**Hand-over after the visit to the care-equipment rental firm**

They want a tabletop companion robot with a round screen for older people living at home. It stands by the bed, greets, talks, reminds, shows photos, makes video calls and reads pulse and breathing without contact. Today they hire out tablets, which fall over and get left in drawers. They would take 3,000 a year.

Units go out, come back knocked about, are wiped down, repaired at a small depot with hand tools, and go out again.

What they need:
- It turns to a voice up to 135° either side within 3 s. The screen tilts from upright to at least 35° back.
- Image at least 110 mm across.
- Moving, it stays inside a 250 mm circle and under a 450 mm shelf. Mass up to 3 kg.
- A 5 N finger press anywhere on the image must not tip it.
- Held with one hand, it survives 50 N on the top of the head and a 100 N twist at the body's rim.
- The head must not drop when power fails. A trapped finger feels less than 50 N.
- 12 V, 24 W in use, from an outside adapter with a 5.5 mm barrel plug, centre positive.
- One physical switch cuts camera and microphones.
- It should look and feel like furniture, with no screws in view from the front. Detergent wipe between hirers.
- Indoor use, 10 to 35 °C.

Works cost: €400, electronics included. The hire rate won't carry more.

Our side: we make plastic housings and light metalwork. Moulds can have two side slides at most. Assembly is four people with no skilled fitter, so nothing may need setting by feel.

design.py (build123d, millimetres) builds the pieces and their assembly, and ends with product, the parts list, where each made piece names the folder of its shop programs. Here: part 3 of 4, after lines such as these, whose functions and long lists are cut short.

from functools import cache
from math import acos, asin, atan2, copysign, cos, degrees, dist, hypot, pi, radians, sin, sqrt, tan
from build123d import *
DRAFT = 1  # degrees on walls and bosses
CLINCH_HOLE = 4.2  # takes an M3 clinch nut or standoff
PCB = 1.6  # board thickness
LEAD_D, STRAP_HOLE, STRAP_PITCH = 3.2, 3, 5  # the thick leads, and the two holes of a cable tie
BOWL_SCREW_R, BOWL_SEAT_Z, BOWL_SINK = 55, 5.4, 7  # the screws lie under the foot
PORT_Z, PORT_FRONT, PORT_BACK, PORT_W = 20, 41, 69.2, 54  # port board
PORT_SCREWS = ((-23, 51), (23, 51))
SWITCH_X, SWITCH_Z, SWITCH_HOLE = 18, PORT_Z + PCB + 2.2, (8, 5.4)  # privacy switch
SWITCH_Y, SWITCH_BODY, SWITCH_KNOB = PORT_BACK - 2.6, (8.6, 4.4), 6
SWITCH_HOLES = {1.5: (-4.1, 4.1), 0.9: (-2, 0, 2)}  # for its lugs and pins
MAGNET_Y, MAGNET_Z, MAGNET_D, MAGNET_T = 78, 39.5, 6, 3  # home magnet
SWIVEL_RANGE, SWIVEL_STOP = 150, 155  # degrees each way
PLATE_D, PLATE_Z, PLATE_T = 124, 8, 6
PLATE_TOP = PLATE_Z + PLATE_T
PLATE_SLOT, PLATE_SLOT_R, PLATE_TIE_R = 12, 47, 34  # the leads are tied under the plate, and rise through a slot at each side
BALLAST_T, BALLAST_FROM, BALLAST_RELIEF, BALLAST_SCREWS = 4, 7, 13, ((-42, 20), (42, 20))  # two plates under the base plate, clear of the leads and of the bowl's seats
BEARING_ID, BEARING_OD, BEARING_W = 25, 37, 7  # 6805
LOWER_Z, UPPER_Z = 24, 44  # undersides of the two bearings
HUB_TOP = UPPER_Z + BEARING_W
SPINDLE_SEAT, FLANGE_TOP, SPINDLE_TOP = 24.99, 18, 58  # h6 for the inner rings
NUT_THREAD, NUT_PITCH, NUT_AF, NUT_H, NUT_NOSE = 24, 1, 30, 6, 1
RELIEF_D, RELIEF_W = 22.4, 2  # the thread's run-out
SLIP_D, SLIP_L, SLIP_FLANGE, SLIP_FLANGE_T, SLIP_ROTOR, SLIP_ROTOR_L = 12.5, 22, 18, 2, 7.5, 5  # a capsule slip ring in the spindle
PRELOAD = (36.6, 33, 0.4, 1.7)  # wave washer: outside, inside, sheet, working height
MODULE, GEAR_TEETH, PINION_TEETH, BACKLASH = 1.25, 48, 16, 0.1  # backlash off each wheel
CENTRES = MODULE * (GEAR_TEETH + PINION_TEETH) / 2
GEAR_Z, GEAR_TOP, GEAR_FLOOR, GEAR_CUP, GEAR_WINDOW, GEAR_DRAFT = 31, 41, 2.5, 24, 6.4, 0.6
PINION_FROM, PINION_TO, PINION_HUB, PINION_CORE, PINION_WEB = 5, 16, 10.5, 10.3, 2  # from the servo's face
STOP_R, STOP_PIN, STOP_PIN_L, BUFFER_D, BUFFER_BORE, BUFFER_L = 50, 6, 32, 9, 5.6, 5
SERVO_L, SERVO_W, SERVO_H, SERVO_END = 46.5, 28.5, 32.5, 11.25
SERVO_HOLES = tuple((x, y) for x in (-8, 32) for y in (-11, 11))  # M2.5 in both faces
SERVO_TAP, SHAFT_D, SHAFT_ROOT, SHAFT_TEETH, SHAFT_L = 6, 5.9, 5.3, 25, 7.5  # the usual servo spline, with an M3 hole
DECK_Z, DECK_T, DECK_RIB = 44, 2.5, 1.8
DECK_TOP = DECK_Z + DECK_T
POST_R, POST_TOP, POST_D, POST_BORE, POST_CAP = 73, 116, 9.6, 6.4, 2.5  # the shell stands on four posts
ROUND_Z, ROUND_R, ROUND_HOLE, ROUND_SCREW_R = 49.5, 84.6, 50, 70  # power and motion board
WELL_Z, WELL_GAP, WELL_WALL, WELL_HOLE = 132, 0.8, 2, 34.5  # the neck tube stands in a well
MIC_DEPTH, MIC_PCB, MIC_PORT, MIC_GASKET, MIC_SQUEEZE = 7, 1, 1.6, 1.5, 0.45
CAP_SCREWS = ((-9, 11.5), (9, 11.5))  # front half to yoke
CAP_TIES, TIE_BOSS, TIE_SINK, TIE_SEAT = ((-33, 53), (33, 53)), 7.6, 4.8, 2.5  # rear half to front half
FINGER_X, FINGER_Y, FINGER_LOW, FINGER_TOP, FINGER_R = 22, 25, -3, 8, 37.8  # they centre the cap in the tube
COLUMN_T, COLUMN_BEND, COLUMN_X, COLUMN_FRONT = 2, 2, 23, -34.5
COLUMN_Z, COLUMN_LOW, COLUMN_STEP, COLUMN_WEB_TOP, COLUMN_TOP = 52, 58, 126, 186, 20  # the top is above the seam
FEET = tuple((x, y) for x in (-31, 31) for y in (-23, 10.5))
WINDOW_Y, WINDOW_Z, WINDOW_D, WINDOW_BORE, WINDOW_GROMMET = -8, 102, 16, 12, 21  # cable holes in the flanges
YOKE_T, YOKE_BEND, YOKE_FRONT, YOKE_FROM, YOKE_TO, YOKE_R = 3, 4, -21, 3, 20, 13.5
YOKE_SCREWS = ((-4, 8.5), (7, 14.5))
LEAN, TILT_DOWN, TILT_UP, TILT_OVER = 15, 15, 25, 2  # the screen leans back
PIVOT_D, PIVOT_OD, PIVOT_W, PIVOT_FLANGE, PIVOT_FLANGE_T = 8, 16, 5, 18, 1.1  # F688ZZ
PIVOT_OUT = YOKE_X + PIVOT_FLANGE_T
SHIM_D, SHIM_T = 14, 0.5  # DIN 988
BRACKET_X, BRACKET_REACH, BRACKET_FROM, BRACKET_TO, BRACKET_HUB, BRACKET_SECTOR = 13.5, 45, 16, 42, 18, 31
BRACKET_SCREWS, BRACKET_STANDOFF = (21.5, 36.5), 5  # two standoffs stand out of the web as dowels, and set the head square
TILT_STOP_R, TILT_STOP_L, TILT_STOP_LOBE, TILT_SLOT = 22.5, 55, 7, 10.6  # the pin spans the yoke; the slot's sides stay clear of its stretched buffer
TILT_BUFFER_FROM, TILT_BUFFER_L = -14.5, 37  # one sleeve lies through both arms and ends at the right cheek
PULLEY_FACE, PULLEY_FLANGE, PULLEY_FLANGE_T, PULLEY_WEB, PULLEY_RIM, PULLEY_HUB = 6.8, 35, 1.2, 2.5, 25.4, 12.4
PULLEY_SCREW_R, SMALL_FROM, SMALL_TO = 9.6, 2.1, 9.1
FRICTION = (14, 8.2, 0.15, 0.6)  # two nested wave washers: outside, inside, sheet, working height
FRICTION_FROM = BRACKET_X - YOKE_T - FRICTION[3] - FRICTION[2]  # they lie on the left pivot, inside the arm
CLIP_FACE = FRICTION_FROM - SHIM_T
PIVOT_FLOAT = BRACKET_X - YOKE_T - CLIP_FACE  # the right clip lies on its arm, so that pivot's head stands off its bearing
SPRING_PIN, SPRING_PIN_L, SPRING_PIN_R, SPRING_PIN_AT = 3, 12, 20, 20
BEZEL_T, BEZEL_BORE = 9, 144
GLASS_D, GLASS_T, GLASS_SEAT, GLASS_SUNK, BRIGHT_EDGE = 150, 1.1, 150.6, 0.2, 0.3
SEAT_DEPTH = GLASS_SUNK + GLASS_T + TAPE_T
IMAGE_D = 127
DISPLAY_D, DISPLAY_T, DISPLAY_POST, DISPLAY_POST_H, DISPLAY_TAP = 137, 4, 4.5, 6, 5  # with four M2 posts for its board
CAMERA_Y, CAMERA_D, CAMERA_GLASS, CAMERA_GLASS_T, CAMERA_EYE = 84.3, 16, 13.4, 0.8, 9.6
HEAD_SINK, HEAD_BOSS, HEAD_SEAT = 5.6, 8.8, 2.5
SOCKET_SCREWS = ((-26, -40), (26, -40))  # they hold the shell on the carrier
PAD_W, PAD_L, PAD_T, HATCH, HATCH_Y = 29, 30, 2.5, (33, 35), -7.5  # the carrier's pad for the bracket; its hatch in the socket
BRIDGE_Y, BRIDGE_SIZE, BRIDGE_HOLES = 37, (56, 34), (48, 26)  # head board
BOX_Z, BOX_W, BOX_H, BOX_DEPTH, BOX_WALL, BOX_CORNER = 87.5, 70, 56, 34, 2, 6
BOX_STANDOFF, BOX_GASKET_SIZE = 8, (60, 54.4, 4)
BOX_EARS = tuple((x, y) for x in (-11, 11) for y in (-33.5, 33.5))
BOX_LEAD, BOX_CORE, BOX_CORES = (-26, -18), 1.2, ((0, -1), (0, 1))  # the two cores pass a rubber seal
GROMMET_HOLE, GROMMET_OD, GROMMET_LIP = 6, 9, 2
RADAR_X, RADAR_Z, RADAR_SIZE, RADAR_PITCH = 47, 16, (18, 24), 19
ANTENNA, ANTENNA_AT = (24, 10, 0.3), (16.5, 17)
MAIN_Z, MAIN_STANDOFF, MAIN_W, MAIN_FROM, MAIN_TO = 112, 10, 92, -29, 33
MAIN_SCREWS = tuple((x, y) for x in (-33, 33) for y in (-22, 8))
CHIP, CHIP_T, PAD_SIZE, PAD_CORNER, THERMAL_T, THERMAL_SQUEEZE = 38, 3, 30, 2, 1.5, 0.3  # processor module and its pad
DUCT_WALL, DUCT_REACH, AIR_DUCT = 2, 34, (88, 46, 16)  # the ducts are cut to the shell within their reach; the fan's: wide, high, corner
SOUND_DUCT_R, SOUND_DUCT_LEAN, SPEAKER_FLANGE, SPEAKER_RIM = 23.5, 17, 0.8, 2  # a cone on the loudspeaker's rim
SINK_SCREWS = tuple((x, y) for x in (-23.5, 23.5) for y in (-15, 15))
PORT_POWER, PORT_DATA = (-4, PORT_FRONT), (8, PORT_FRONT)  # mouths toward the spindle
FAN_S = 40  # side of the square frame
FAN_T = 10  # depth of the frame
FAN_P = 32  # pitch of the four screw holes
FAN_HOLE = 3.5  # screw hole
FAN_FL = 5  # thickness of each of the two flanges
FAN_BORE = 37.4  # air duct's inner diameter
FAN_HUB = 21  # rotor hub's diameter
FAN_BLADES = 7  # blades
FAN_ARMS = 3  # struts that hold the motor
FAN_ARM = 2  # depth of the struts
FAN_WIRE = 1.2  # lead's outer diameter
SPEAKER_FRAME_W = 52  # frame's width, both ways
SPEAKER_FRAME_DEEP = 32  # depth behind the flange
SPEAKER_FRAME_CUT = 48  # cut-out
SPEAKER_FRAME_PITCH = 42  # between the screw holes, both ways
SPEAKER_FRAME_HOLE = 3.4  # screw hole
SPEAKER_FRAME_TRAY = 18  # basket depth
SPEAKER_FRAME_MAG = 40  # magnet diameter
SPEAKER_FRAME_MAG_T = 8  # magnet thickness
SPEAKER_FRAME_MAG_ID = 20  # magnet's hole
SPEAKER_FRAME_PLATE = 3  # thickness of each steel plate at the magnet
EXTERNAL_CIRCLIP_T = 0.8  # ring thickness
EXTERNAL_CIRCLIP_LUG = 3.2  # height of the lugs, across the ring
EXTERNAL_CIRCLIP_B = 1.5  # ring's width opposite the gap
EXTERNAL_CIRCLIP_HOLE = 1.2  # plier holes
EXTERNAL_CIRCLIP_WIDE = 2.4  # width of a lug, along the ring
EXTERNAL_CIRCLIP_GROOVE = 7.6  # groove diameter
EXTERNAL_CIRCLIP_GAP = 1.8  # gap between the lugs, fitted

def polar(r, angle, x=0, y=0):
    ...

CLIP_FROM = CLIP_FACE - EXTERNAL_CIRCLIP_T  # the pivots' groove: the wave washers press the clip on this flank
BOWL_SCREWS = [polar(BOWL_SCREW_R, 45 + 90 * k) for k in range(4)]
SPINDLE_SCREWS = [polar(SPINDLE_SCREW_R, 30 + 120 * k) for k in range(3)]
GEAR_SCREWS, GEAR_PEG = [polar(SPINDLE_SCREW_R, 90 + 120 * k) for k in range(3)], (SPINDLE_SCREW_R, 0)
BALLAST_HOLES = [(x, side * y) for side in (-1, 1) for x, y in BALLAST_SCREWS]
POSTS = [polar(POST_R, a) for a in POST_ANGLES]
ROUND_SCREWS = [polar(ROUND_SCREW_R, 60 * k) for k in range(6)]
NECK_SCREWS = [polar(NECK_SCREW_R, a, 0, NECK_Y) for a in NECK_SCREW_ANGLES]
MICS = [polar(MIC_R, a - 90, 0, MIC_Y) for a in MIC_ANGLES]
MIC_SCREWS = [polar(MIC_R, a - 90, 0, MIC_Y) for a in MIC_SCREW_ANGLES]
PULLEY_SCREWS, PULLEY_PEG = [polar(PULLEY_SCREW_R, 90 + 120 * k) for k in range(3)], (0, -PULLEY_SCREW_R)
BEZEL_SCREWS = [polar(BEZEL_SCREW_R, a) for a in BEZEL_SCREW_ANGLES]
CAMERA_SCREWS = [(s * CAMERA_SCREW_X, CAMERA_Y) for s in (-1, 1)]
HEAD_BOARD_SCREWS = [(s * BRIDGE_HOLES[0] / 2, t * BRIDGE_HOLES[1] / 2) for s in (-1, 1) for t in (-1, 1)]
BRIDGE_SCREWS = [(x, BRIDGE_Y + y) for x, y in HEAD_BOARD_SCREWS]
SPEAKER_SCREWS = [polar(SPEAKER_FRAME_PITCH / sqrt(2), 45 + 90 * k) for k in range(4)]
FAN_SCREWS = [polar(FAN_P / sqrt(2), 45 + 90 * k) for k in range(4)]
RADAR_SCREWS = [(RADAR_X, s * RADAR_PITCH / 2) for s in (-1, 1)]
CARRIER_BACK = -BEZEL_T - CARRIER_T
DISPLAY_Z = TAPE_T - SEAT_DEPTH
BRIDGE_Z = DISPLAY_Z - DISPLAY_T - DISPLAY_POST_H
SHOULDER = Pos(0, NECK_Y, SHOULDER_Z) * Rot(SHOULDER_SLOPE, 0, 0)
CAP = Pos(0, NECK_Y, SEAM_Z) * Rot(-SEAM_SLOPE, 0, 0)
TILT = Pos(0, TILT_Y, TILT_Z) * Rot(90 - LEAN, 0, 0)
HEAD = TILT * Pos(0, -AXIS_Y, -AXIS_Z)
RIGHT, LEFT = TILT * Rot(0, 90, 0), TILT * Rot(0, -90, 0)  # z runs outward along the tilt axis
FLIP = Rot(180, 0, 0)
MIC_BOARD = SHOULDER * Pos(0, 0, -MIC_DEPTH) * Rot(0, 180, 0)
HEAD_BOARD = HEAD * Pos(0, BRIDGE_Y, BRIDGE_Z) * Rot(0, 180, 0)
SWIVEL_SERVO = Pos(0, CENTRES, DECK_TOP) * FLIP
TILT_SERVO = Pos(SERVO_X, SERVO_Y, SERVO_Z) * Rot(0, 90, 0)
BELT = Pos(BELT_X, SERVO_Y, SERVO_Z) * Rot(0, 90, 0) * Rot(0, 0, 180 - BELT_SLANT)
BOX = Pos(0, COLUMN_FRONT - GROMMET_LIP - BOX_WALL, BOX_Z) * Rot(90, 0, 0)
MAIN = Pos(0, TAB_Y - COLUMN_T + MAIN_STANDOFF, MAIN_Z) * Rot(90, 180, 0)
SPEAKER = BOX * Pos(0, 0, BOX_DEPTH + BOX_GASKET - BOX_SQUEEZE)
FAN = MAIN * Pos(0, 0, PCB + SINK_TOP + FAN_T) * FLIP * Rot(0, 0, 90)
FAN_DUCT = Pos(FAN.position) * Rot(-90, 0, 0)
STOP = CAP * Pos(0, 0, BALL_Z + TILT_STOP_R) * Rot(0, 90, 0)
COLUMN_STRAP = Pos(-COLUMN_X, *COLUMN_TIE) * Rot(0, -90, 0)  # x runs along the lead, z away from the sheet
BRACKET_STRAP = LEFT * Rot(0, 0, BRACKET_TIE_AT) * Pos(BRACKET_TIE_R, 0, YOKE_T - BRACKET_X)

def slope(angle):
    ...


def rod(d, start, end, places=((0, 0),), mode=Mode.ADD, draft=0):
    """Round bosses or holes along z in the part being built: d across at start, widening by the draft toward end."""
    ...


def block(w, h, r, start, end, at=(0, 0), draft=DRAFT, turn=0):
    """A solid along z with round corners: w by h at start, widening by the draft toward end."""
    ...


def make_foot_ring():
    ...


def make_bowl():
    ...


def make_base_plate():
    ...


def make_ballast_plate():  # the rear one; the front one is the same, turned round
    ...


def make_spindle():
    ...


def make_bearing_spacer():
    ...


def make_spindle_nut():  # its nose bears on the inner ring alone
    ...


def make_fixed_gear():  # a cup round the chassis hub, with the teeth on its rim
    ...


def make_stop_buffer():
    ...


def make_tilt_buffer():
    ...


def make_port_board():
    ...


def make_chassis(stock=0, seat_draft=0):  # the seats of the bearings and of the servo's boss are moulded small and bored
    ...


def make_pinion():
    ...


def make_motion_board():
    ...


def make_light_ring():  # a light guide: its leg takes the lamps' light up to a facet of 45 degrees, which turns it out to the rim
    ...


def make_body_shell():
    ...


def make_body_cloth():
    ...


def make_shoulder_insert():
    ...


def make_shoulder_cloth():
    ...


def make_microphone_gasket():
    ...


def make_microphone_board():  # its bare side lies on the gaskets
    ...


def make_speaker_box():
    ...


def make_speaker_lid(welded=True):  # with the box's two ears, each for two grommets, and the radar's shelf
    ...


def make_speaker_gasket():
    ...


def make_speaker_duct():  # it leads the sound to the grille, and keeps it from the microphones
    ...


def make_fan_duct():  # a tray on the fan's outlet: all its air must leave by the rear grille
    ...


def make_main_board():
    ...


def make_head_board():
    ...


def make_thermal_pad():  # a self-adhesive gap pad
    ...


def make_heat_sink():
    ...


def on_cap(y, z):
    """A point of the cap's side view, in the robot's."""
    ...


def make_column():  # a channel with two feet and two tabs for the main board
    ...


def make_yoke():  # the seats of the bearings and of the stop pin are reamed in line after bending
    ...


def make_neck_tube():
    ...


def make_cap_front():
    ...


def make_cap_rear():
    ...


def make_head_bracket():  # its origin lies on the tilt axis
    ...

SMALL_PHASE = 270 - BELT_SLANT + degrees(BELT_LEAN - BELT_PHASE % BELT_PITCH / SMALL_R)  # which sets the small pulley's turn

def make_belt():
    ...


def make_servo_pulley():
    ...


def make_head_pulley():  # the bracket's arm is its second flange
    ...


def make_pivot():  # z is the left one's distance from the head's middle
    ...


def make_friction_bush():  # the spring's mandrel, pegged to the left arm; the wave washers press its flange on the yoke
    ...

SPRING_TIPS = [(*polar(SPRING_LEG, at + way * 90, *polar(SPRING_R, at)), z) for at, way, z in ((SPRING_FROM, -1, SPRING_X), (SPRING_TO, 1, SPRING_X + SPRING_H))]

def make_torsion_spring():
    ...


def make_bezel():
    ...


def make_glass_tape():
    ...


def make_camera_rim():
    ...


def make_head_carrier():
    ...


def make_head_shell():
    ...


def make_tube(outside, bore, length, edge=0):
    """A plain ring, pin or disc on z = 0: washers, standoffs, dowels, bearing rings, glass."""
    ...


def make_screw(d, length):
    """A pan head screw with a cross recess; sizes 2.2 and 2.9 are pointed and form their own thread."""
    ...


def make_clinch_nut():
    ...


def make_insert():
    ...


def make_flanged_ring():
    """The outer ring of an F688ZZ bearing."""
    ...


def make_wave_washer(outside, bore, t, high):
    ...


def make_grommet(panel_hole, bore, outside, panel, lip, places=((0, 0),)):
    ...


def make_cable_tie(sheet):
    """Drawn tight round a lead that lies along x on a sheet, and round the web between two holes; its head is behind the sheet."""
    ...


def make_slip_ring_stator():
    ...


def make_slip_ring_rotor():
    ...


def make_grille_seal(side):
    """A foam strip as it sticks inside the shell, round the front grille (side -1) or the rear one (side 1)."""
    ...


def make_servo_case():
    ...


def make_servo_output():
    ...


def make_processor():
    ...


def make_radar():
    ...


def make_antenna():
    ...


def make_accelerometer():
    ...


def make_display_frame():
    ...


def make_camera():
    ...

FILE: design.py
def make_slide_switch():  # lying on the board, its knob toward +y
    with BuildPart() as switch:
        add(block(*SWITCH_BODY, 0, 0, 2 * (SWITCH_Z - PORT_Z - PCB), draft=0))
        with Locations((-1, SWITCH_BODY[1] / 2, SWITCH_Z - PORT_Z - PCB)):
            Box(2, SWITCH_KNOB, 2, align=(Align.CENTER, Align.MIN, Align.CENTER))
        for d, places in SWITCH_HOLES.items():
            rod(d - 0.3, -PCB - 1, 0, [(x, 0) for x in places])
    return switch.part


def make_fan_frame():
    with BuildPart() as frame:
        with BuildSketch(Plane.XY, Plane.XY.offset(FAN_T - FAN_FL)):
            RectangleRounded(FAN_S, FAN_S, (FAN_S - FAN_P) * 0.42)
        extrude(amount=FAN_FL)
        with Locations((0, 0, FAN_T / 2)):
            Cylinder(FAN_S / 2 - 0.2, FAN_T)
            Cylinder(FAN_BORE / 2, FAN_T, mode=Mode.SUBTRACT)
        with Locations((0, 0, FAN_ARM / 2)):
            Cylinder(FAN_HUB / 2, FAN_ARM)  # motor's base, with the circuit board inside
        reach = (FAN_BORE + 1 - FAN_HUB) / 2 + 1
        for k in range(FAN_ARMS):
            with Locations(Location((0, 0, 0), (0, 0, 360 / FAN_ARMS * k - 90)) * Location((FAN_HUB / 2 - 1 + reach / 2, 0, FAN_ARM / 2))):
                Box(reach, 2 * FAN_WIRE + 1.4, FAN_ARM)
        with Locations(*[(x, y, FAN_T / 2) for x in (-FAN_P / 2, FAN_P / 2) for y in (-FAN_P / 2, FAN_P / 2)]):
            Cylinder(FAN_HOLE / 2, FAN_T, mode=Mode.SUBTRACT)
        with Locations((0, -FAN_HUB / 2 + 1 - FAN_S / 2, FAN_WIRE / 2)):
            Box(2 * FAN_WIRE + 0.1, FAN_S, FAN_WIRE + 0.1, mode=Mode.SUBTRACT)  # the leads' channel, out through the flange
    return frame.part


def make_fan_rotor():
    low, high = FAN_ARM + 0.4, FAN_T - 0.5
    tall, tip = high - low - 0.8, FAN_BORE / 2 - 0.012 * FAN_S - 0.1
    with BuildPart() as blade:
        for r, lean in ((FAN_HUB / 2 - 0.6, 48), (tip + 2, 28)):
            c, s = cos(radians(lean)), sin(radians(lean))
            half = tall / s / 2 * 0.94
            with BuildSketch(Plane((r, 0, (low + high) / 2), (0, c, s), (1, 0, 0))):
                with BuildLine():
                    ThreePointArc((-half, 0), (0, half * 0.14 + 0.5 + FAN_S / 150), (half, 0))
                    ThreePointArc((half, 0), (0, half * 0.14), (-half, 0))
                make_face()
        loft()
        with Locations((0, 0, (low + high) / 2)):
            Cylinder(tip, high - low, mode=Mode.INTERSECT)
    with BuildPart() as rotor:
        with Locations((0, 0, (low + high) / 2)):
            Cylinder(FAN_HUB / 2, high - low)
        fillet(rotor.edges().group_by(Axis.Z)[-1], FAN_HUB * 0.04)
        for k in range(FAN_BLADES):
            add(blade.part.rotate(Axis.Z, 360 / FAN_BLADES * k))
    return rotor.part


def make_fan_leads():
    start, end = -FAN_HUB / 2 + 0.9, -FAN_S / 2 - 12
    with BuildPart() as leads:
        with Locations(*[Location((x, (start + end) / 2, FAN_WIRE / 2), (90, 0, 0)) for x in (-FAN_WIRE / 2, FAN_WIRE / 2)]):
            Cylinder(FAN_WIRE / 2 - 0.02, start - end)
    return leads.part


def make_speaker_frame_frame():
    a, b = SPEAKER_FRAME_CUT / 2 - 1.5, min(SPEAKER_FRAME_MAG / 2 + 3, SPEAKER_FRAME_CUT / 2 - 2)
    with BuildPart() as frame:
        with BuildSketch(Plane.XZ):  # 0.8 mm sheet, pressed to a bowl
            with BuildLine():
                Polyline((0, -SPEAKER_FRAME_TRAY), (b, -SPEAKER_FRAME_TRAY), (a + 0.9, 0), (a + 0.9, 0.8), (a, 0.8), (b - 0.9, -SPEAKER_FRAME_TRAY + 0.8), (0, -SPEAKER_FRAME_TRAY + 0.8), close=True)
            make_face()
        revolve(axis=Axis.Z)
        with PolarLocations((a + b) / 2, 4):
            with Locations((0, 0, -SPEAKER_FRAME_TRAY * 0.48)):
                Box(12, SPEAKER_FRAME_CUT * 0.42, SPEAKER_FRAME_TRAY * 0.5, mode=Mode.SUBTRACT)  # windows behind the cone
        with BuildSketch():
            with BuildSketch(mode=Mode.PRIVATE) as rounds:
                Circle(SPEAKER_FRAME_W / 2)
                with GridLocations(SPEAKER_FRAME_PITCH, SPEAKER_FRAME_PITCH, 2, 2):
                    Circle(SPEAKER_FRAME_HOLE)
            make_hull(rounds.sketch.edges())
            Circle(a, mode=Mode.SUBTRACT)
            with GridLocations(SPEAKER_FRAME_PITCH, SPEAKER_FRAME_PITCH, 2, 2):
                Circle(SPEAKER_FRAME_HOLE / 2, mode=Mode.SUBTRACT)
        extrude(amount=0.8)
        with Locations((0, 0, -SPEAKER_FRAME_TRAY), (0, 0, -SPEAKER_FRAME_TRAY - SPEAKER_FRAME_PLATE - SPEAKER_FRAME_MAG_T)):
            Cylinder(SPEAKER_FRAME_MAG / 2 - 1, SPEAKER_FRAME_PLATE, align=(Align.CENTER, Align.CENTER, Align.MAX))
        with Locations((0, 0, -SPEAKER_FRAME_TRAY)):
            Cylinder(SPEAKER_FRAME_MAG_ID / 2 - 2, SPEAKER_FRAME_DEEP - SPEAKER_FRAME_TRAY, align=(Align.CENTER, Align.CENTER, Align.MAX))  # the pole
    return frame.part


def make_speaker_frame_magnet():
    with BuildPart() as magnet:
        with Locations((0, 0, -SPEAKER_FRAME_TRAY - SPEAKER_FRAME_PLATE)):
            Cylinder(SPEAKER_FRAME_MAG / 2, SPEAKER_FRAME_MAG_T, align=(Align.CENTER, Align.CENTER, Align.MAX))
            Cylinder(SPEAKER_FRAME_MAG_ID / 2, SPEAKER_FRAME_MAG_T, align=(Align.CENTER, Align.CENTER, Align.MAX), mode=Mode.SUBTRACT)
        chamfer(magnet.edges().filter_by(GeomType.CIRCLE), 0.5)
    return magnet.part

def make_speaker_frame_cone():
    a, c, low, roll = SPEAKER_FRAME_CUT / 2 - 1.5, SPEAKER_FRAME_MAG_ID / 2 - 1.4, -SPEAKER_FRAME_TRAY + 2.5, 0.08 * SPEAKER_FRAME_W
    with BuildPart() as cone:
        with BuildSketch(Plane.XZ):  # edge, half-round roll, cone and dust cap: one curve drawn twice, 0.4 mm apart
            with BuildLine():
                for z in (0.8, 1.2):
                    Line((a + 1.5, z), (a - 0.5, z))
                    ThreePointArc((a - 0.5, z), (a - 0.5 - roll / 2, z + 0.35 * roll), (a - 0.5 - roll, z))
                    Line((a - 0.5 - roll, z), (c, low + z))
                    ThreePointArc((c, low + z), (c / 2, low + z + 0.26 * c), (0, low + z + 0.35 * c))
                Line((a + 1.5, 0.8), (a + 1.5, 1.2))
                Line((0, low + 0.35 * c + 0.8), (0, low + 0.35 * c + 1.2))
            make_face()
        revolve(axis=Axis.Z)
        with BuildSketch(Plane.XY.offset(0.8)):  # the card ring that holds the edge down
            Circle(SPEAKER_FRAME_W / 2 - 0.5)
            Circle(a + 0.5, mode=Mode.SUBTRACT)
            with GridLocations(SPEAKER_FRAME_PITCH, SPEAKER_FRAME_PITCH, 2, 2):
                Circle(SPEAKER_FRAME_HOLE, mode=Mode.SUBTRACT)
        extrude(amount=1.2)
    return cone.part


def make_speaker_frame_terminals():
    inner = SPEAKER_FRAME_MAG / 2 - 0.9
    long = min(SPEAKER_FRAME_CUT / 2 - 0.8, SPEAKER_FRAME_MAG / 2 + 8) - inner  # so that the tags pass the cut-out
    with BuildPart() as terminals:
        with Locations((0, -inner, -SPEAKER_FRAME_TRAY)):
            Box(10, 2.8, 1, align=(Align.CENTER, Align.MAX, Align.MAX))  # fibre board under the bowl's floor
        with Locations((-3, -inner, -SPEAKER_FRAME_TRAY - 1), (3, -inner, -SPEAKER_FRAME_TRAY - 1)):
            Box(2.4, long, 0.5, align=(Align.CENTER, Align.MAX, Align.MAX))
    return terminals.part


def make_external_circlip_ring():
    inner = EXTERNAL_CIRCLIP_GROOVE / 2  # it sits on the groove's floor
    across = EXTERNAL_CIRCLIP_GAP / 2 + EXTERNAL_CIRCLIP_WIDE / 2  # from the middle to a plier hole
    with BuildPart() as ring:
        with BuildSketch() as flat:
            with Locations((0, 0.2 * EXTERNAL_CIRCLIP_B)):
                Circle(inner + 0.8 * EXTERNAL_CIRCLIP_B)  # off centre: the ring thins towards its lugs
            with Locations((-across, -0.6 * inner), (across, -0.6 * inner)):
                Rectangle(EXTERNAL_CIRCLIP_WIDE, inner + EXTERNAL_CIRCLIP_LUG, align=(Align.CENTER, Align.MAX))
            Circle(inner + EXTERNAL_CIRCLIP_LUG, mode=Mode.INTERSECT)
            Circle(inner, mode=Mode.SUBTRACT)
            Rectangle(EXTERNAL_CIRCLIP_GAP, inner + 2 * EXTERNAL_CIRCLIP_LUG, align=(Align.CENTER, Align.MAX), mode=Mode.SUBTRACT)
            fillet(flat.vertices(), 0.15 * EXTERNAL_CIRCLIP_B)
            down = sqrt((inner + EXTERNAL_CIRCLIP_LUG - EXTERNAL_CIRCLIP_HOLE) ** 2 - across**2)
            with Locations((-across, -down), (across, -down)):
                Circle(EXTERNAL_CIRCLIP_HOLE / 2, mode=Mode.SUBTRACT)  # for the pliers
        extrude(amount=EXTERNAL_CIRCLIP_T)
    return ring.part


# ---------------------------------------------------------------- The robot

def spot(frame, x=0, y=0, z=0):
    """A point of a frame, in the robot's."""
    return [round(v, 3) for v in (frame * Pos(x, y, z)).position]


def way(frame, x, y, z):
    """A direction of a frame, in the robot's."""
    return [round(v, 5) for v in ((frame * Pos(x, y, z)).position - frame.position).normalized()]


def copies(name, count):
    return [f"{name}-{k + 1}" for k in range(count)]


def made(folder, material, finish, **more):
    return {"folder": folder, "material": material, "finish": finish, **more}


def bought(name, material, finish, grams, **more):
    return {"bought": name, "material": material, "finish": finish, "grams": grams, **more}


def tapped(d, pitch, places, start, end):
    return [{"male": False, "d": d, "pitch": pitch, "from": [x, y, start], "to": [x, y, end]} for x, y in places]


def put(names, direction=None, travel=30, **more):
    step = {"put": names if isinstance(names, list) else [names], **more}
    return {**step, "from": list(direction), "travel": travel} if direction else step


def cable(d, finish, *points):
    return {"d": d, "finish": finish, "through": [[body, list(at), list(heading)] for body, at, heading in points]}


def base_way(side, plug):
    """From a plug of the port board, in a loop that lets the bowl come off, to the tie under the plate and up the spindle to the slip ring."""
    (x, y), z, under = plug, PORT_Z + 4, PLATE_Z - LEAD_D / 2 - 0.1
    return [("base", at, heading) for at, heading in (
        ((x, y, z), (0, -1, 0)), ((x + side * 11, y - 11, z - 3), (side, 0, -0.2)), ((side * 44, y - 11, z - 4), (side, 0, 0)), ((side * 68, 15, 18), (0, -1, -0.4)),
        ((side * 47, 0, under), (-side, 0, 0)), ((side * PLATE_TIE_R, 0, under), (-side, 0, 0)), ((side * 13, 0, under - 0.8), (-side, 0, 0)),
        ((side * 2, 0, 17), (0, 0, 1)), ((side * 2, 0, SPINDLE_TOP - SLIP_L), (0, 0, 1)))]


if __name__ == "__main__":
    UP, DOWN, FRONT, REAR, TO_LEFT, TO_RIGHT = (0, 0, 1), (0, 0, -1), (0, -1, 0), (0, 1, 0), (-1, 0, 0), (1, 0, 0)
    SIDES, PIVOTS = (LEFT, RIGHT), (LEFT, RIGHT * Pos(0, 0, PIVOT_FLOAT))  # the left bearing locates the head, the right one floats
    FLANGES = [Pos(side * (COLUMN_X - COLUMN_T), *on_cap(*p)) * Rot(0, -side * 90, 0) for side in (-1, 1) for p in YOKE_SCREWS]
    FORWARD = Rot(-90, 0, 0)  # a screw whose shank points to the front
    servo_case, servo_output, pivot = make_servo_case(), make_servo_output(), make_pivot()
    inner_ring, outer_ring = make_tube(28.8, BEARING_ID, BEARING_W, 0.3), make_tube(BEARING_OD, 29.3, BEARING_W, 0.3)
    clinch_nut, insert, gasket, antenna, circlip = make_clinch_nut(), make_insert(), make_microphone_gasket(), make_antenna(), make_external_circlip_ring()
    pivot_inner, pivot_outer, washer = make_tube(10.6, PIVOT_D, PIVOT_W, 0.2), make_flanged_ring(), make_tube(7, 3.2, 0.5)
    box_grommet = make_grommet(GROMMET_HOLE, CLINCH_HOLE, GROMMET_OD, BOX_WALL, GROMMET_LIP)
    cable_grommet = make_grommet(WINDOW_D, WINDOW_BORE, WINDOW_GROMMET, COLUMN_T, GROMMET_LIP)
    plate_tie, wave_washer, ballast = make_cable_tie(PLATE_T), make_wave_washer(*FRICTION), make_ballast_plate()
    box_standoff, main_standoff = make_tube(CLINCH_HOLE, 3, BOX_STANDOFF), make_tube(CLINCH_HOLE, 3, MAIN_STANDOFF)

    assembly = Compound(children=[
        Pos(0, 0, 0) * make_bowl(),  # Bowl-1
        Pos(0, 0, 0) * make_foot_ring(),  # Foot ring-1
        *[Pos(x, y, BOWL_SEAT_Z) * FLIP * make_screw(3, 8) for x, y in BOWL_SCREWS],  # Bowl screw
        Pos(0, 0, PORT_Z) * make_port_board(),  # Port board-1
        Pos(SWITCH_X, SWITCH_Y, PORT_Z + PCB) * make_slide_switch(),  # Privacy switch-1
        *[Pos(x, y, PORT_Z + PCB) * make_screw(2.9, 9.5) for x, y in PORT_SCREWS],  # Port board screw
        Pos(0, MAGNET_Y, MAGNET_Z) * make_tube(MAGNET_D, 0, MAGNET_T, 0.15),  # Home magnet-1
        Pos(0, 0, PLATE_Z) * make_base_plate(),  # Base plate-1
        *[Pos(0, 0, PLATE_Z - BALLAST_T) * Rot(0, 0, turn) * ballast for turn in (0, 180)],  # Ballast plate
        *[Pos(x, y, PLATE_TOP) * make_screw(3, 10) for x, y in BALLAST_HOLES],  # Ballast screw, thread lock
        Pos(0, -STOP_R, PLATE_Z) * make_tube(STOP_PIN, 0, STOP_PIN_L, 0.6),  # Swivel stop pin-1
        Pos(0, -STOP_R, PLATE_Z + STOP_PIN_L - BUFFER_L - 0.6) * make_stop_buffer(),  # Stop buffer-1
        *[Pos(side * PLATE_TIE_R, 0, PLATE_Z) * FLIP * plate_tie for side in (-1, 1)],  # Base cable tie
        Pos(0, 0, 0) * make_spindle(),  # Spindle-1
        *[Pos(x, y, FLANGE_TOP) * make_screw(3, 8) for x, y in SPINDLE_SCREWS],  # Spindle screw, thread lock
        Pos(0, 0, SPINDLE_TOP) * make_slip_ring_stator(),  # Slip ring stator-1
        Pos(0, 0, SPINDLE_TOP) * make_slip_ring_rotor(),  # Slip ring rotor-1
        Pos(0, 0, 0) * make_fixed_gear(),  # Fixed gear-1
        *[Pos(x, y, FLANGE_TOP + GEAR_FLOOR) * make_screw(3, 6) for x, y in GEAR_SCREWS],  # Gear screw, thread lock
        *[Pos(0, 0, z) * inner_ring for z in (LOWER_Z, UPPER_Z)],  # Swivel bearing inner ring
        *[Pos(0, 0, z) * outer_ring for z in (LOWER_Z, UPPER_Z)],  # Swivel bearing outer ring
        Pos(0, 0, LOWER_Z + BEARING_W) * make_bearing_spacer(),  # Bearing spacer-1
        Pos(0, 0, UPPER_Z - PRELOAD[3]) * make_wave_washer(*PRELOAD),  # Preload washer-1
        Pos(0, 0, HUB_TOP) * make_spindle_nut(),  # Spindle nut, thread lock-1

        Pos(0, 0, 0) * make_chassis(),  # Chassis-1
        *[Pos(x, y, COLUMN_Z) * insert for x, y in FEET],  # Column insert
        SWIVEL_SERVO * servo_case,  # Swivel servo case-1
        SWIVEL_SERVO * servo_output,  # Swivel servo output-1
        *[SWIVEL_SERVO * Pos(x, y, DECK_T) * make_screw(2.5, 8) for x, y in SERVO_HOLES],  # Swivel servo screw, thread lock
        SWIVEL_SERVO * make_pinion(),  # Pinion-1
        SWIVEL_SERVO * Pos(0, 0, SHAFT_L + PINION_WEB) * make_screw(3, 6),  # Pinion screw, thread lock-1
        Pos(0, 0, ROUND_Z) * make_motion_board(),  # Motion board-1
        *[Pos(x, y, ROUND_Z + PCB) * make_screw(2.2, 6.5) for x, y in ROUND_SCREWS],  # Motion board screw
        Pos(0, 0, 0) * make_light_ring(),  # Light ring-1
        Pos(0, 0, 0) * make_body_shell(),  # Body shell-1
        Pos(0, 0, 0) * make_body_cloth(),  # Body cloth-1
        Pos(0, 0, 0) * make_grille_seal(-1),  # Speaker duct seal-1
        Pos(0, 0, 0) * make_grille_seal(1),  # Fan duct seal-1
        *[Pos(x, y, POST_TOP - POST_CAP) * FLIP * make_screw(2.9, 9.5) for x, y in POSTS],  # Shell screw
        SHOULDER * make_shoulder_insert(),  # Shoulder insert-1
        SHOULDER * make_shoulder_cloth(),  # Shoulder cloth-1
        *[SHOULDER * Pos(x, y, -MIC_DEPTH) * gasket for x, y in MICS],  # Microphone gasket
        MIC_BOARD * make_microphone_board(),  # Microphone board-1
        *[MIC_BOARD * Pos(x, y, MIC_PCB) * make_screw(2.2, 6.5) for x, y in MIC_SCREWS],  # Microphone board screw
        Pos(0, 0, 0) * make_neck_tube(),  # Neck tube-1
        *[Pos(x, y, WELL_Z - WELL_WALL) * FLIP * make_screw(2.9, 9.5) for x, y in NECK_SCREWS],  # Neck screw
        CAP * make_cap_front(),  # Front neck cap-1
        CAP * make_cap_rear(),  # Rear neck cap-1
        *[CAP * Pos(x, YOKE_FRONT + YOKE_T, z) * FORWARD * make_screw(2.9, 9.5) for x, z in CAP_SCREWS],  # Front cap screw
        *[CAP * Pos(x, TIE_SEAT, z) * FORWARD * make_screw(2.2, 9.5) for x, z in CAP_TIES],  # Rear cap screw

        Pos(0, 0, 0) * make_column(),  # Column-1
        *[Pos(x, y, COLUMN_Z + COLUMN_T) * make_screw(3, 6) for x, y in FEET],  # Column screw, thread lock
        *[Pos(side * COLUMN_X, WINDOW_Y, WINDOW_Z) * Rot(0, side * 90, 0) * cable_grommet for side in (-1, 1)],  # Cable grommet
        COLUMN_STRAP * make_cable_tie(COLUMN_T),  # Column cable tie-1
        *[BOX * Pos(x, y, GROMMET_LIP - BOX_STANDOFF) * box_standoff for x, y in BOX_EARS],  # Speaker standoff
        *[BOX * Pos(x, y) * box_grommet for x, y in BOX_EARS],  # Speaker grommet
        *[BOX * Pos(x, y, GROMMET_LIP) * washer for x, y in BOX_EARS],  # Speaker box washer
        *[BOX * Pos(x, y, GROMMET_LIP + 0.5) * make_screw(3, 6) for x, y in BOX_EARS],  # Speaker box screw, thread lock
        BOX * make_speaker_lid(),  # Speaker lid-1
        BOX * Pos(*BOX_LEAD) * make_grommet(GROMMET_HOLE, BOX_CORE, GROMMET_OD, BOX_WALL, GROMMET_LIP / 2, BOX_CORES),  # Speaker lead seal-1
        BOX * make_speaker_box(),  # Speaker box-1
        BOX * Pos(0, 0, BOX_DEPTH) * make_speaker_gasket(),  # Speaker gasket-1
        SPEAKER * make_speaker_frame_frame(),  # Loudspeaker frame-1
        SPEAKER * make_speaker_frame_magnet(),  # Loudspeaker magnet-1
        SPEAKER * make_speaker_frame_cone(),  # Loudspeaker cone-1
        SPEAKER * make_speaker_frame_terminals(),  # Loudspeaker terminals-1
        SPEAKER * make_speaker_duct(),  # Speaker duct-1
        *[SPEAKER * Pos(x, y, SPEAKER_RIM + DUCT_WALL) * make_screw(2.9, 13) for x, y in SPEAKER_SCREWS],  # Loudspeaker screw
        BOX * Pos(RADAR_X, 0, RADAR_Z) * make_radar(),  # Radar module-1
        *[BOX * Pos(x, y, RADAR_Z + PCB) * make_screw(2.2, 6.5) for x, y in RADAR_SCREWS],  # Radar screw
        *[BOX * Pos(side * ANTENNA_AT[0], BOX_H / 2 - ANTENNA_AT[1] * slope(DRAFT), ANTENNA_AT[1]) * Rot(DRAFT - 90, 0, 0) * antenna for side in (-1, 1)],  # Antenna
        *[MAIN * Pos(x, y, -MAIN_STANDOFF) * main_standoff for x, y in MAIN_SCREWS],  # Main board standoff
        MAIN * make_main_board(),  # Main board-1
        *[MAIN * Pos(x, y, PCB) * make_screw(3, 6) for x, y in MAIN_SCREWS],  # Main board screw
        MAIN * Pos(0, 0, PCB) * make_processor(),  # Processor module-1
        MAIN * Pos(0, 0, PCB + CHIP_T) * make_thermal_pad(),  # Thermal pad-1
        MAIN * Pos(0, 0, PCB) * make_heat_sink(),  # Heat sink-1
        *[MAIN * Pos(x, y) * FLIP * make_screw(2.5, 8) for x, y in SINK_SCREWS],  # Heat sink screw
        FAN * make_fan_frame(),  # Fan frame-1
        FAN * make_fan_rotor(),  # Fan rotor-1
        FAN * make_fan_leads(),  # Fan leads-1
        FAN_DUCT * make_fan_duct(),  # Fan duct-1
        *[FAN_DUCT * Pos(x, y, DUCT_WALL) * make_screw(3, 20) for x, y in FAN_SCREWS],  # Fan screw, thread lock

        TILT_SERVO * servo_case,  # Tilt servo case-1
        TILT_SERVO * Rot(0, 0, SMALL_PHASE) * servo_output,  # Tilt servo output-1
        *[TILT_SERVO * Pos(x, y, -SERVO_H - COLUMN_T) * FLIP * make_screw(2.5, 8) for x, y in SERVO_HOLES],  # Tilt servo screw, thread lock
        TILT_SERVO * Rot(0, 0, SMALL_PHASE) * make_servo_pulley(),  # Servo pulley-1
        TILT_SERVO * Pos(0, 0, SMALL_TO) * make_screw(3, 6),  # Servo pulley screw, thread lock-1
        BELT * make_belt(),  # Tilt belt-1
        CAP * make_yoke(),  # Yoke-1
        *[place * clinch_nut for place in FLANGES],  # Column clinch nut
        *[place * Pos(0, 0, -COLUMN_T - YOKE_T) * FLIP * make_screw(3, 8) for place in FLANGES],  # Yoke screw, thread lock
        STOP * Pos(0, 0, -TILT_STOP_L / 2) * make_tube(STOP_PIN, 0, TILT_STOP_L, 0.6),  # Tilt stop pin-1
        STOP * Pos(0, 0, TILT_BUFFER_FROM) * make_tilt_buffer(),  # Tilt stop buffer-1
        *[side * Pos(0, 0, PIVOT_OUT - PIVOT_W) * pivot_outer for side in SIDES],  # Tilt bearing outer ring
        *[side * Pos(0, 0, PIVOT_OUT - PIVOT_W) * pivot_inner for side in SIDES],  # Tilt bearing inner ring
        *[side * pivot for side in PIVOTS],  # Pivot
        *[side * Pos(0, 0, CLIP_FROM) * circlip for side in PIVOTS],  # Pivot circlip
        LEFT * Pos(0, 0, CLIP_FACE) * make_tube(SHIM_D, PIVOT_D, SHIM_T),  # Shim ring-1
        TILT * make_head_bracket(),  # Head bracket-1
        RIGHT * Pos(0, 0, BRACKET_X) * make_head_pulley(),  # Head pulley-1
        *[RIGHT * Pos(x, y, BRACKET_X + PULLEY_WEB) * make_screw(2.5, 6) for x, y in PULLEY_SCREWS],  # Head pulley screw, thread lock
        *[LEFT * Pos(0, 0, FRICTION_FROM + k * FRICTION[2]) * wave_washer for k in range(2)],  # Friction wave washer
        LEFT * make_friction_bush(),  # Friction bush-1
        LEFT * make_torsion_spring(),  # Torsion spring-1
        LEFT * Pos(*polar(SPRING_PIN_R, SPRING_PIN_AT), BRACKET_X - YOKE_T) * make_tube(SPRING_PIN, 0, SPRING_PIN_L, 0.3),  # Spring pin-1
        *[TILT * Pos(0, y, BRACKET_REACH - YOKE_T) * make_tube(CLINCH_HOLE, 3, BRACKET_STANDOFF) for y in BRACKET_SCREWS],  # Bracket standoff
        BRACKET_STRAP * make_cable_tie(YOKE_T),  # Bracket cable tie-1

        HEAD * make_head_shell(),  # Head shell-1
        HEAD * make_head_carrier(),  # Head carrier-1
        *[HEAD * Pos(x, y, -BEZEL_T) * make_screw(2.9, 9.5) for x, y in SOCKET_SCREWS],  # Head shell screw
        *[TILT * Pos(0, y, BRACKET_REACH + PAD_T) * washer for y in BRACKET_SCREWS],  # Carrier washer
        *[TILT * Pos(0, y, BRACKET_REACH + PAD_T + 0.5) * make_screw(3, 6) for y in BRACKET_SCREWS],  # Carrier screw, thread lock
        HEAD_BOARD * make_head_board(),  # Head board-1
        HEAD_BOARD * Pos(0, 0, PCB) * make_accelerometer(),  # Accelerometer-1
        *[HEAD_BOARD * Pos(x, y, PCB) * make_screw(2, 5) for x, y in HEAD_BOARD_SCREWS],  # Head board screw
        HEAD * make_bezel(),  # Bezel-1
        *[HEAD * Pos(x, y, CARRIER_BACK - HEAD_SEAT) * FLIP * make_screw(2.5, 10) for x, y in BEZEL_SCREWS],  # Bezel screw
        HEAD * Pos(0, 0, -SEAT_DEPTH) * make_glass_tape(),  # Glass tape-1
        HEAD * Pos(0, 0, DISPLAY_Z) * make_tube(GLASS_D, 0, GLASS_T, 0.2),  # Cover glass-1
        HEAD * Pos(0, 0, DISPLAY_Z) * make_display_frame(),  # Display frame-1
        HEAD * Pos(0, 0, DISPLAY_Z - 1.5) * make_tube(IMAGE_D, 0, 1.5),  # Display panel-1
        HEAD * Pos(0, CAMERA_Y) * make_camera_rim(),  # Camera rim-1
        HEAD * Pos(0, CAMERA_Y, -CAMERA_GLASS_T - 0.1) * make_tube(CAMERA_GLASS, 0, CAMERA_GLASS_T),  # Camera window-1
        HEAD * Pos(0, CAMERA_Y, -BEZEL_T) * make_camera(),  # Camera module-1
        *[HEAD * Pos(x, y, -BEZEL_T - 1) * FLIP * make_screw(2, 5) for x, y in CAMERA_SCREWS],  # Camera screw
    ])

    LOCK = ", thread lock"  # a dry patch on the screws, liquid on the spindle's nut
    OLIVE, CLOTH_BEIGE = "#7c7d4a plastic", "#bfae96 fabric"
    STALL = 1.5  # N m
    SERVO = f"serial bus servo 12 V, 1.2 A at stall, gear 254:1, 60 rpm, {STALL} N m at stall, 12-bit magnetic multi-turn encoder"
    LOUDSPEAKER, COOLER = "full-range loudspeaker 52 x 52 x 32, 8 ohm, 5 W", "axial fan 40 x 40 x 10, 5 V 0.15 A, 11 m3/h"
    DISPLAY, PIVOT_BEARING = "round 5 inch IPS display 1080 x 1080 with touch layer, MIPI, 1.2 W", "flanged ball bearing F688ZZ 8 x 16 x 5"
    SLIP_RING = "capsule slip ring 12.5 x 22 with flange, 12 circuits of 2 A, one pair for USB 2.0, gold contacts, with plugged leads"
    CASE_THREADS = tapped(2.5, 0.45, SERVO_HOLES, 0, -SERVO_TAP - 1) + tapped(2.5, 0.45, SERVO_HOLES, -SERVO_H, SERVO_TAP + 1 - SERVO_H)
    FACE, BACK, CAP_UP = way(HEAD, 0, 0, 1), way(HEAD, 0, 0, -1), way(CAP, 0, 0, 1)
    CAP_REAR, OFF_SHOULDER, UNDER_SHOULDER = way(CAP, 0, 1, 0), way(SHOULDER, 0, 0, 1), way(SHOULDER, 0, 0, -1)
    CAP_LIFT = [(1 - FINGER_LOW) * v for v in CAP_UP]  # lifts the fingers out of the tube
    TILT_AT, SERVO_AT, PLUG_TOP, ROTOR_TOP = spot(TILT), spot(TILT_SERVO), ROUND_Z + PCB + 7, SPINDLE_TOP + SLIP_FLANGE_T + SLIP_ROTOR_L
    EDGE, MOUTH, HEAD_EDGE = MAIN_W / 2, PCB + 2.4, BRIDGE_SIZE[1] / 2 - 0.5  # the mouths of the side plugs

    product = {
        "name": "Tabletop companion robot with round screen",
        "yearly": 3000,
        "pieces": {
            "Bowl": made("bowl", "PC-ABS", OLIVE),
            "Foot ring": made("foot_ring", "rubber", "dark grey rubber"),  # it is peeled off for the bowl's screws, and renewed
            "Port board": made("port_board", "FR4", "green"),
            "Base plate": made("base_plate", "mild steel S235", "zinc steel", threads=tapped(3, 0.5, BOWL_SCREWS + SPINDLE_SCREWS, 0, PLATE_T)),
            "Ballast plate": made("ballast_plate", "mild steel S235", "zinc steel", threads=tapped(3, 0.5, BALLAST_SCREWS, 0, BALLAST_T)),
            "Stop buffer": made("stop_buffer", "rubber", "black rubber"),
            "Tilt stop buffer": made("tilt_buffer", "rubber", "black rubber"),
            "Spindle": made("spindle", "free-cutting steel 11SMnPb30", "blackened steel",
                            threads=[{"male": True, "d": NUT_THREAD, "pitch": NUT_PITCH, "from": [0, 0, SPINDLE_TOP], "to": [0, 0, HUB_TOP - 1 + RELIEF_W]},
                                     *tapped(3, 0.5, GEAR_SCREWS, PLATE_TOP, FLANGE_TOP)]),
            "Spindle nut" + LOCK: made("spindle_nut", "free-cutting steel 11SMnPb30", "blackened steel", threads=tapped(NUT_THREAD, NUT_PITCH, [(0, 0)], 0, NUT_H)),
            "Bearing spacer": made("bearing_spacer", "aluminium 6061-T6", "aluminium"),
            "Fixed gear": made("fixed_gear", "PA6", "black plastic"),
            "Chassis": made("chassis", "PBT-GF30", "black plastic"),
            "Pinion": made("pinion", "acetal (POM)", "white plastic"),
            "Motion board": made("motion_board", "FR4", "green"),
            "Light ring": made("light_ring", "PC", "#d8d4c0 plastic"),  # clear and polished, with a frosted rim
            "Body shell": made("body_shell", "ABS", "#b0a18c plastic"),
            "Body cloth": made("body_cloth", "fabric", CLOTH_BEIGE),  # polyurethane-coated stretch polyester; over both grilles it is finely perforated, to 50 Pa s/m at most, and free of glue
            "Shoulder insert": made("shoulder_insert", "ABS", "#b0a18c plastic"),
            "Shoulder cloth": made("shoulder_cloth", "fabric", CLOTH_BEIGE),  # the same, perforated over the microphones
            "Microphone gasket": made("microphone_gasket", "foam", "black foam"),
            "Microphone board": made("microphone_board", "FR4", "green"),
            "Neck tube": made("neck_tube", "PC-ABS", OLIVE),
            "Front neck cap": made("cap_front", "PC-ABS", OLIVE),
            "Rear neck cap": made("cap_rear", "PC-ABS", OLIVE),
            "Column": made("column", "aluminium 5052-H32", "aluminium"),
            "Speaker lid": made("speaker_lid", "ABS", "black plastic", set=True),
            "Speaker box": made("speaker_box", "ABS", "black plastic"),
            "Speaker gasket": made("speaker_gasket", "foam", "black foam"),
            "Speaker duct": made("speaker_duct", "ABS", "black plastic"),
            "Fan duct": made("fan_duct", "PP", "black plastic"),
            "Main board": made("main_board", "FR4", "green"),
            "Thermal pad": made("thermal_pad", "rubber", "light blue rubber"),  # ceramic-filled, 3 W/(m K)
            "Heat sink": made("heat_sink", "aluminium 6063-T6", "aluminium"),
            "Servo pulley": made("servo_pulley", "acetal (POM)", "white plastic"),
            "Yoke": made("yoke", "aluminium 5052-H32", "aluminium"),
            "Pivot": made("pivot", "free-cutting steel 11SMnPb30", "blackened steel"),
            "Head bracket": made("head_bracket", "aluminium 5052-H32", "aluminium"),
            "Head pulley": made("head_pulley", "acetal (POM)", "white plastic"),
            "Friction bush": made("friction_bush", "acetal (POM)", "white plastic"),
            "Torsion spring": made("torsion_spring", "spring steel", "bright steel", flexible=True),
            "Head shell": made("head_shell", "PC-ABS", OLIVE),
            "Head carrier": made("head_carrier", "PBT-GF30", "black plastic"),
            "Head board": made("head_board", "FR4", "green"),
            "Bezel": made("bezel", "aluminium 6061-T6", "#c9a08c anodised aluminium"),
            "Glass tape": made("glass_tape", "foam", "black foam"),
            "Camera rim": made("camera_rim", "PC", "black plastic"),

            **{f"{axis} servo case": bought(SERVO, "aluminium and nylon", "black plastic", 55, threads=CASE_THREADS) for axis in ("Swivel", "Tilt")},
            **{f"{axis} servo output": bought(SERVO, "steel", "bright steel", 2.2, threads=tapped(3, 0.5, [(0, 0)], SHAFT_L, 0)) for axis in ("Swivel", "Tilt")},
            "Slip ring stator": bought(SLIP_RING, "plastic and brass", "black plastic", 8),
            "Slip ring rotor": bought(SLIP_RING, "plastic and brass", "dark grey plastic", 3),
            "Speaker duct seal": bought("self-adhesive foam sealing strip 4 x 3, 135 long", "foam", "black foam", 0.2),
            "Fan duct seal": bought("self-adhesive foam sealing strip 6 x 3, 260 long", "foam", "black foam", 0.6),
            "Swivel bearing inner ring": {"bought": "BEARING 6805"},
            "Swivel bearing outer ring": {"bought": "BEARING 6805"},
            "Tilt bearing inner ring": bought(PIVOT_BEARING, "bearing steel", "bright steel", 1.4),
            "Tilt bearing outer ring": bought(PIVOT_BEARING, "bearing steel", "bright steel", 3.2),
            "Preload washer": bought("wave spring washer for bearing 6805, 36.6 x 33 x 0.4, 30 N", "spring steel", "bright steel", 0.6, flexible=True),
            "Friction wave washer": bought("wave spring washer 8 x 14 x 0.15, for 8 mm shaft, 25 N", "spring steel", "bright steel", 0.12, flexible=True),
            "Pivot circlip": bought("shaft circlip DIN 471 8 x 0.8, groove 7.6 x 0.9", "spring steel", "blackened spring steel", 0.24, flexible=True),
            "Shim ring": bought("shim ring 8 x 14 x 0.5, steel, DIN 988", "steel strip, cold rolled", "steel", 0.41),  # 0.3 to 0.7, picked to set the friction; only the clip holds it
            **{f"{place} cable tie": bought("cable tie 2.5 x 100, nylon, 80 N", "pa66", "natural white nylon", 0.15, flexible=True) for place in ("Base", "Column", "Bracket")},
            "Speaker lead seal": bought("rubber wire seal for a 6 mm hole, two wires of 1.2, 2 mm panel", "rubber", "black rubber", 0.2, flexible=True),
            "Tilt belt": bought("timing belt GT2, round-tooth 2 mm pitch, 6 wide, endless, 180 long, 90 teeth", "rubber with glass cord", "black rubber", 1.2, flexible=True),
            "Cable grommet": bought("rubber grommet for a 16 mm hole, 16 x 12, 2 mm panel", "rubber", "black rubber", 1.4, flexible=True),
            "Speaker grommet": bought("rubber grommet for a 6 mm hole, 6 x 4.2, 2 mm panel", "rubber", "black rubber", 0.3, flexible=True),
            "Loudspeaker frame": bought(LOUDSPEAKER, "zinc steel", "zinc steel", 67),
            "Loudspeaker magnet": bought(LOUDSPEAKER, "hard ferrite", "black ferrite", 37),
            "Loudspeaker cone": bought(LOUDSPEAKER, "paper", "black paper", 1.4, flexible=True),
            "Loudspeaker terminals": bought(LOUDSPEAKER, "tinned brass on fibre board", "tin", 0.4),
            "Fan frame": bought(COOLER, "pbt, glass-filled", "black plastic", 9.9),
            "Fan rotor": bought(COOLER, "pbt, glass-filled, on a steel ring magnet", "dark grey plastic", 6.8),
            "Fan leads": bought(COOLER, "copper wire in pvc", "red and black plastic", 0.17),
            "Processor module": bought("solder-down processor module 38 x 38, 8 cores, 6 TOPS, 8 GB, Wi-Fi and Bluetooth, 5 V 6 W", "FR4 with a tin shield", "tin", 9),
            "Radar module": bought("60 GHz radar module for pulse and breathing, 3.3 V 0.5 W, UART", "FR4", "dark blue plastic", 2),

            "Antenna": bought("flex antenna 2.4 and 5 GHz, 24 x 10, self-adhesive, with coaxial lead", "polyimide", "black plastic", 0.4),
            "Display frame": bought(DISPLAY, "plastic and steel", "black plastic", 40,
                                    threads=tapped(2, 0.4, BRIDGE_SCREWS, BRIDGE_Z - DISPLAY_Z, BRIDGE_Z - DISPLAY_Z + DISPLAY_TAP)),
            "Display panel": bought(DISPLAY, "glass", "#26343a plastic", 38),
            "Cover glass": bought("strengthened cover glass 150 x 1.1, edges ground", "glass", "#0e1518 clear", 48),  # clear, with a black border printed behind
            "Camera window": bought("coated glass window 13.4 x 0.8", "glass", "#3a3d45 clear", 0.3),
            "Camera module": bought("camera module 1080p, USB, 100 degree lens, 3.3 V 0.3 W", "FR4 and plastic", "#2b2d33 plastic", 2.5),
            "Accelerometer": bought("three-axis accelerometer 3 x 3 x 1, 3.3 V", "plastic", "black plastic", 0.02),
            "Privacy switch": bought("slide switch, one changeover, right-angle, 12 V 0.1 A", "steel and nylon", "black plastic", 0.5),
            "Home magnet": {"bought": "MAGNET 6x3"},
            "Swivel stop pin": {"bought": "ISO2338 6x32"},
            "Tilt stop pin": {"bought": "ISO2338 6x55"},
            "Spring pin": {"bought": "ISO2338 3x12"},
            "Column insert": {"bought": "INSERT M3x4"},
            "Speaker standoff": {"bought": "STANDOFF M3x8"},
            "Bracket standoff": {"bought": "STANDOFF M3x5"},
            "Main board standoff": {"bought": "STANDOFF M3x10"},
            **{name: {"bought": kind} for kind, names in {
                "CLINCH M3": ("Column clinch nut",),
                "ISO7089 M3": ("Speaker box washer", "Carrier washer"),
                "ISO7045 M3x6": ("Gear screw" + LOCK, "Pinion screw" + LOCK, "Servo pulley screw" + LOCK, "Column screw" + LOCK, "Speaker box screw" + LOCK, "Main board screw",
                                 "Carrier screw" + LOCK),
                "ISO7045 M3x8": ("Bowl screw", "Spindle screw" + LOCK, "Yoke screw" + LOCK),
                "ISO7045 M3x10": ("Ballast screw" + LOCK,),
                "ISO7045 M3x20": ("Fan screw" + LOCK,),
                "ISO7045 M2.5x6": ("Head pulley screw" + LOCK,),
                "ISO7045 M2.5x8": ("Swivel servo screw" + LOCK, "Tilt servo screw" + LOCK, "Heat sink screw"),
                "ISO7045 M2.5x10": ("Bezel screw",),
                "ISO7045 M2x5": ("Camera screw", "Head board screw"),
                "TAPPING 2.9x9.5": ("Port board screw", "Shell screw", "Neck screw", "Front cap screw", "Head shell screw"),
                "TAPPING 2.9x13": ("Loudspeaker screw",),
                "TAPPING 2.2x6.5": ("Motion board screw", "Microphone board screw", "Radar screw"),
                "TAPPING 2.2x9.5": ("Rear cap screw",),
            }.items() for name in names},
        },
        "bodies": {
            "base": ["Bowl-1", "Base plate-1", "Spindle-1"],
            "body": ["Chassis-1", *copies("Swivel bearing outer ring", 2), "Preload washer-1", *copies("Column insert", 4), "Swivel servo case-1",
                     *copies("Swivel servo screw" + LOCK, 4), "Motion board-1", *copies("Motion board screw", 6), "Light ring-1", "Body shell-1", "Body cloth-1",
                     *copies("Shell screw", 4), "Shoulder insert-1", "Shoulder cloth-1", *copies("Microphone gasket", 4), "Microphone board-1",
                     *copies("Microphone board screw", 2), "Neck tube-1", *copies("Neck screw", 3), "Front neck cap-1", "Rear neck cap-1",
                     *copies("Front cap screw", 2), *copies("Rear cap screw", 2), "Column-1", *copies("Column screw" + LOCK, 4), *copies("Cable grommet", 2),
                     *copies("Speaker standoff", 4), *copies("Speaker grommet", 4), *copies("Speaker box washer", 4), *copies("Speaker box screw" + LOCK, 4),
                     "Speaker lid-1", "Speaker box-1", "Speaker gasket-1", "Loudspeaker frame-1", "Loudspeaker magnet-1", "Loudspeaker cone-1",
                     "Loudspeaker terminals-1", *copies("Loudspeaker screw", 4), "Radar module-1", *copies("Radar screw", 2), *copies("Antenna", 2),
                     *copies("Main board standoff", 4), "Main board-1", *copies("Main board screw", 4), "Processor module-1", "Thermal pad-1", "Heat sink-1",
                     *copies("Heat sink screw", 4), "Fan frame-1", "Fan rotor-1", "Fan leads-1", *copies("Fan screw" + LOCK, 4), "Tilt servo case-1",
                     *copies("Tilt servo screw" + LOCK, 4), "Tilt belt-1", "Yoke-1", *copies("Column clinch nut", 4), *copies("Yoke screw" + LOCK, 4), "Tilt stop pin-1",
                     "Tilt stop buffer-1", *copies("Tilt bearing outer ring", 2), "Speaker lead seal-1", "Column cable tie-1", "Slip ring rotor-1",
                     "Speaker duct-1", "Speaker duct seal-1", "Fan duct-1", "Fan duct seal-1",
                     "Torsion spring-1"],
            "pinion": ["Swivel servo output-1", "Pinion-1", f"Pinion screw{LOCK}-1"],
            "servo pulley": ["Tilt servo output-1", "Servo pulley-1", f"Servo pulley screw{LOCK}-1"],
            "head": ["Head bracket-1", *copies("Pivot", 2), *copies("Tilt bearing inner ring", 2), *copies("Pivot circlip", 2), "Head pulley-1",
                     *copies("Head pulley screw" + LOCK, 3), *copies("Friction wave washer", 2), "Shim ring-1", "Friction bush-1", "Spring pin-1",
                     *copies("Bracket standoff", 2), "Bracket cable tie-1", *copies("Carrier washer", 2), *copies("Head shell screw", 2),
                     "Head shell-1", "Head carrier-1", *copies("Carrier screw" + LOCK, 2), "Head board-1", "Accelerometer-1", *copies("Head board screw", 4), "Bezel-1",
                     *copies("Bezel screw", 4), "Glass tape-1", "Cover glass-1", "Display frame-1", "Display panel-1", "Camera rim-1", "Camera window-1",
                     "Camera module-1", *copies("Camera screw", 2)],
        },
        "joins": [
            ["Foot ring-1", "Bowl-1", "glue"], ["Home magnet-1", "Bowl-1", "glue"], ["Swivel stop pin-1", "Base plate-1", "press"],
            ["Stop buffer-1", "Swivel stop pin-1", "press"], ["Swivel bearing outer ring-1", "Chassis-1", "press"],
            *[[name, "Chassis-1", "press"] for name in copies("Column insert", 4)],
            ["Body cloth-1", "Body shell-1", "glue"], ["Shoulder cloth-1", "Shoulder insert-1", "glue"], ["Shoulder insert-1", "Body shell-1", "glue"],
            *[[name, "Microphone board-1", "glue"] for name in copies("Microphone gasket", 4)],
            *[[name, "Column-1", "press"] for name in copies("Speaker standoff", 4) + copies("Main board standoff", 4) + copies("Column clinch nut", 4)],
            ["Speaker lid-1", "Speaker box-1", "weld"], *[[name, "Speaker box-1", "glue"] for name in copies("Antenna", 2)],
            ["Privacy switch-1", "Port board-1", "solder"], ["Processor module-1", "Main board-1", "solder"], ["Accelerometer-1", "Head board-1", "solder"], ["Thermal pad-1", "Processor module-1", "glue"],
            *[[name, "Yoke-1", "press"] for name in copies("Tilt bearing outer ring", 2) + ["Tilt stop pin-1"]],
            ["Tilt stop buffer-1", "Tilt stop pin-1", "press"], ["Speaker duct seal-1", "Body shell-1", "glue"], ["Fan duct seal-1", "Body shell-1", "glue"],
            *[[name, "Head bracket-1", "press"] for name in ["Spring pin-1", *copies("Bracket standoff", 2)]],
            *[[name, "Base plate-1", "tie"] for name in copies("Base cable tie", 2)], ["Column cable tie-1", "Column-1", "tie"], ["Bracket cable tie-1", "Head bracket-1", "tie"],
            ["Glass tape-1", "Bezel-1", "glue"], ["Cover glass-1", "Glass tape-1", "glue"], ["Display panel-1", "Cover glass-1", "glue"],
            ["Slip ring stator-1", "Spindle-1", "glue"], ["Pivot-2", "Head bracket-1", "glue"], ["Camera rim-1", "Bezel-1", "glue"], ["Camera window-1", "Camera rim-1", "glue"],
        ],
        # The ranges are the controller's. The buffered stops lie 5 degrees (swivel) and 2 degrees (tilt) beyond them, so none is listed
        "joints": [
            {"name": "swivel", "type": "hinge", "on": "base", "moves": "body", "at": [0, 0, DECK_Z], "axis": [0, 0, 1], "range": [-SWIVEL_RANGE, SWIVEL_RANGE]},
            {"name": "tilt", "type": "hinge", "on": "body", "moves": "head", "at": TILT_AT, "axis": [-1, 0, 0], "range": [-TILT_DOWN, TILT_UP]},
            {"name": "pinion", "type": "hinge", "on": "body", "moves": "pinion", "at": [0, CENTRES, DECK_TOP], "axis": [0, 0, 1]},
            {"name": "servo pulley", "type": "hinge", "on": "body", "moves": "servo pulley", "at": SERVO_AT, "axis": [-1, 0, 0]},
        ],
        "couples": [
            {"follows": "pinion", "drive": "swivel", "ratio": GEAR_TEETH / PINION_TEETH, "between": ["Pinion-1", "Fixed gear-1"]},
            {"follows": "servo pulley", "drive": "tilt", "between": ["Servo pulley-1", "Head pulley-1"], "belt": "Tilt belt-1"},
        ],
        # A hand turns either servo back. Should a jerk make the belt jump, the head board's accelerometer shows the head's true angle, and the zero is set anew
        # The controller stops a drive that is held up: the swivel at its rated torque, which the foot still holds on the table
        # Rated torque is a fifth of the servo's stall torque, peak its set limit, times the ratio of 3 or 2, less losses
        "drives": [
            {"joint": "swivel", "by": ["Swivel servo case-1", "Swivel servo output-1"], "rated": 0.8, "peak": 1.5, "speed": 90, "brake": False},
            {"joint": "tilt", "by": ["Tilt servo case-1", "Tilt servo output-1"], "rated": 0.5, "peak": 0.8, "speed": 60, "brake": False},
        ],
        "springs": [{"copy": "Torsion spring-1", "from": ["head", spot(LEFT, *SPRING_TIPS[0])], "to": ["body", spot(LEFT, *SPRING_TIPS[1])]}],
        "carries": [{"on": ["Cover glass-1"], "newtons": 5, "way": BACK}],
        # Rails: 12 V 4 A from the outside adapter, through the port board's socket, fuse and guard, to the motion board (power lead, two slip rings a pole).
        #   12 V motor rail, 2.4 A, behind the motion board's switch, which its watchdog opens: swivel and tilt servos, with their drivers and encoders (servo leads).
        #   12 V on the motion board: the amplifier, 0.7 A (speaker lead), and the ring's lamps, 0.15 A, behind their dimmer.
        #   5 V 3 A from the motion board's converter: main board (link lead), its fan (fan lead), head board, which makes 3.3 V for its accelerometer, and the display (head harness and flat cable).
        #   3.3 V 0.1 A on the motion board: controller and Hall switch.
        #   3.3 V 0.3 A on the main board: radar (its lead) and, behind the privacy switch, microphones (their lead) and camera (head harness and flat cable).
        # The service port and the privacy switch reach the main board by the data lead (six slip rings). There are no brakes and no stop button.
        "cables": [
            cable(LEAD_D, "red rubber", *base_way(-1, PORT_POWER)),  # power lead, to the slip ring
            cable(LEAD_D, "grey rubber", *base_way(1, PORT_DATA)),  # data lead, to the slip ring; first pin to last pin
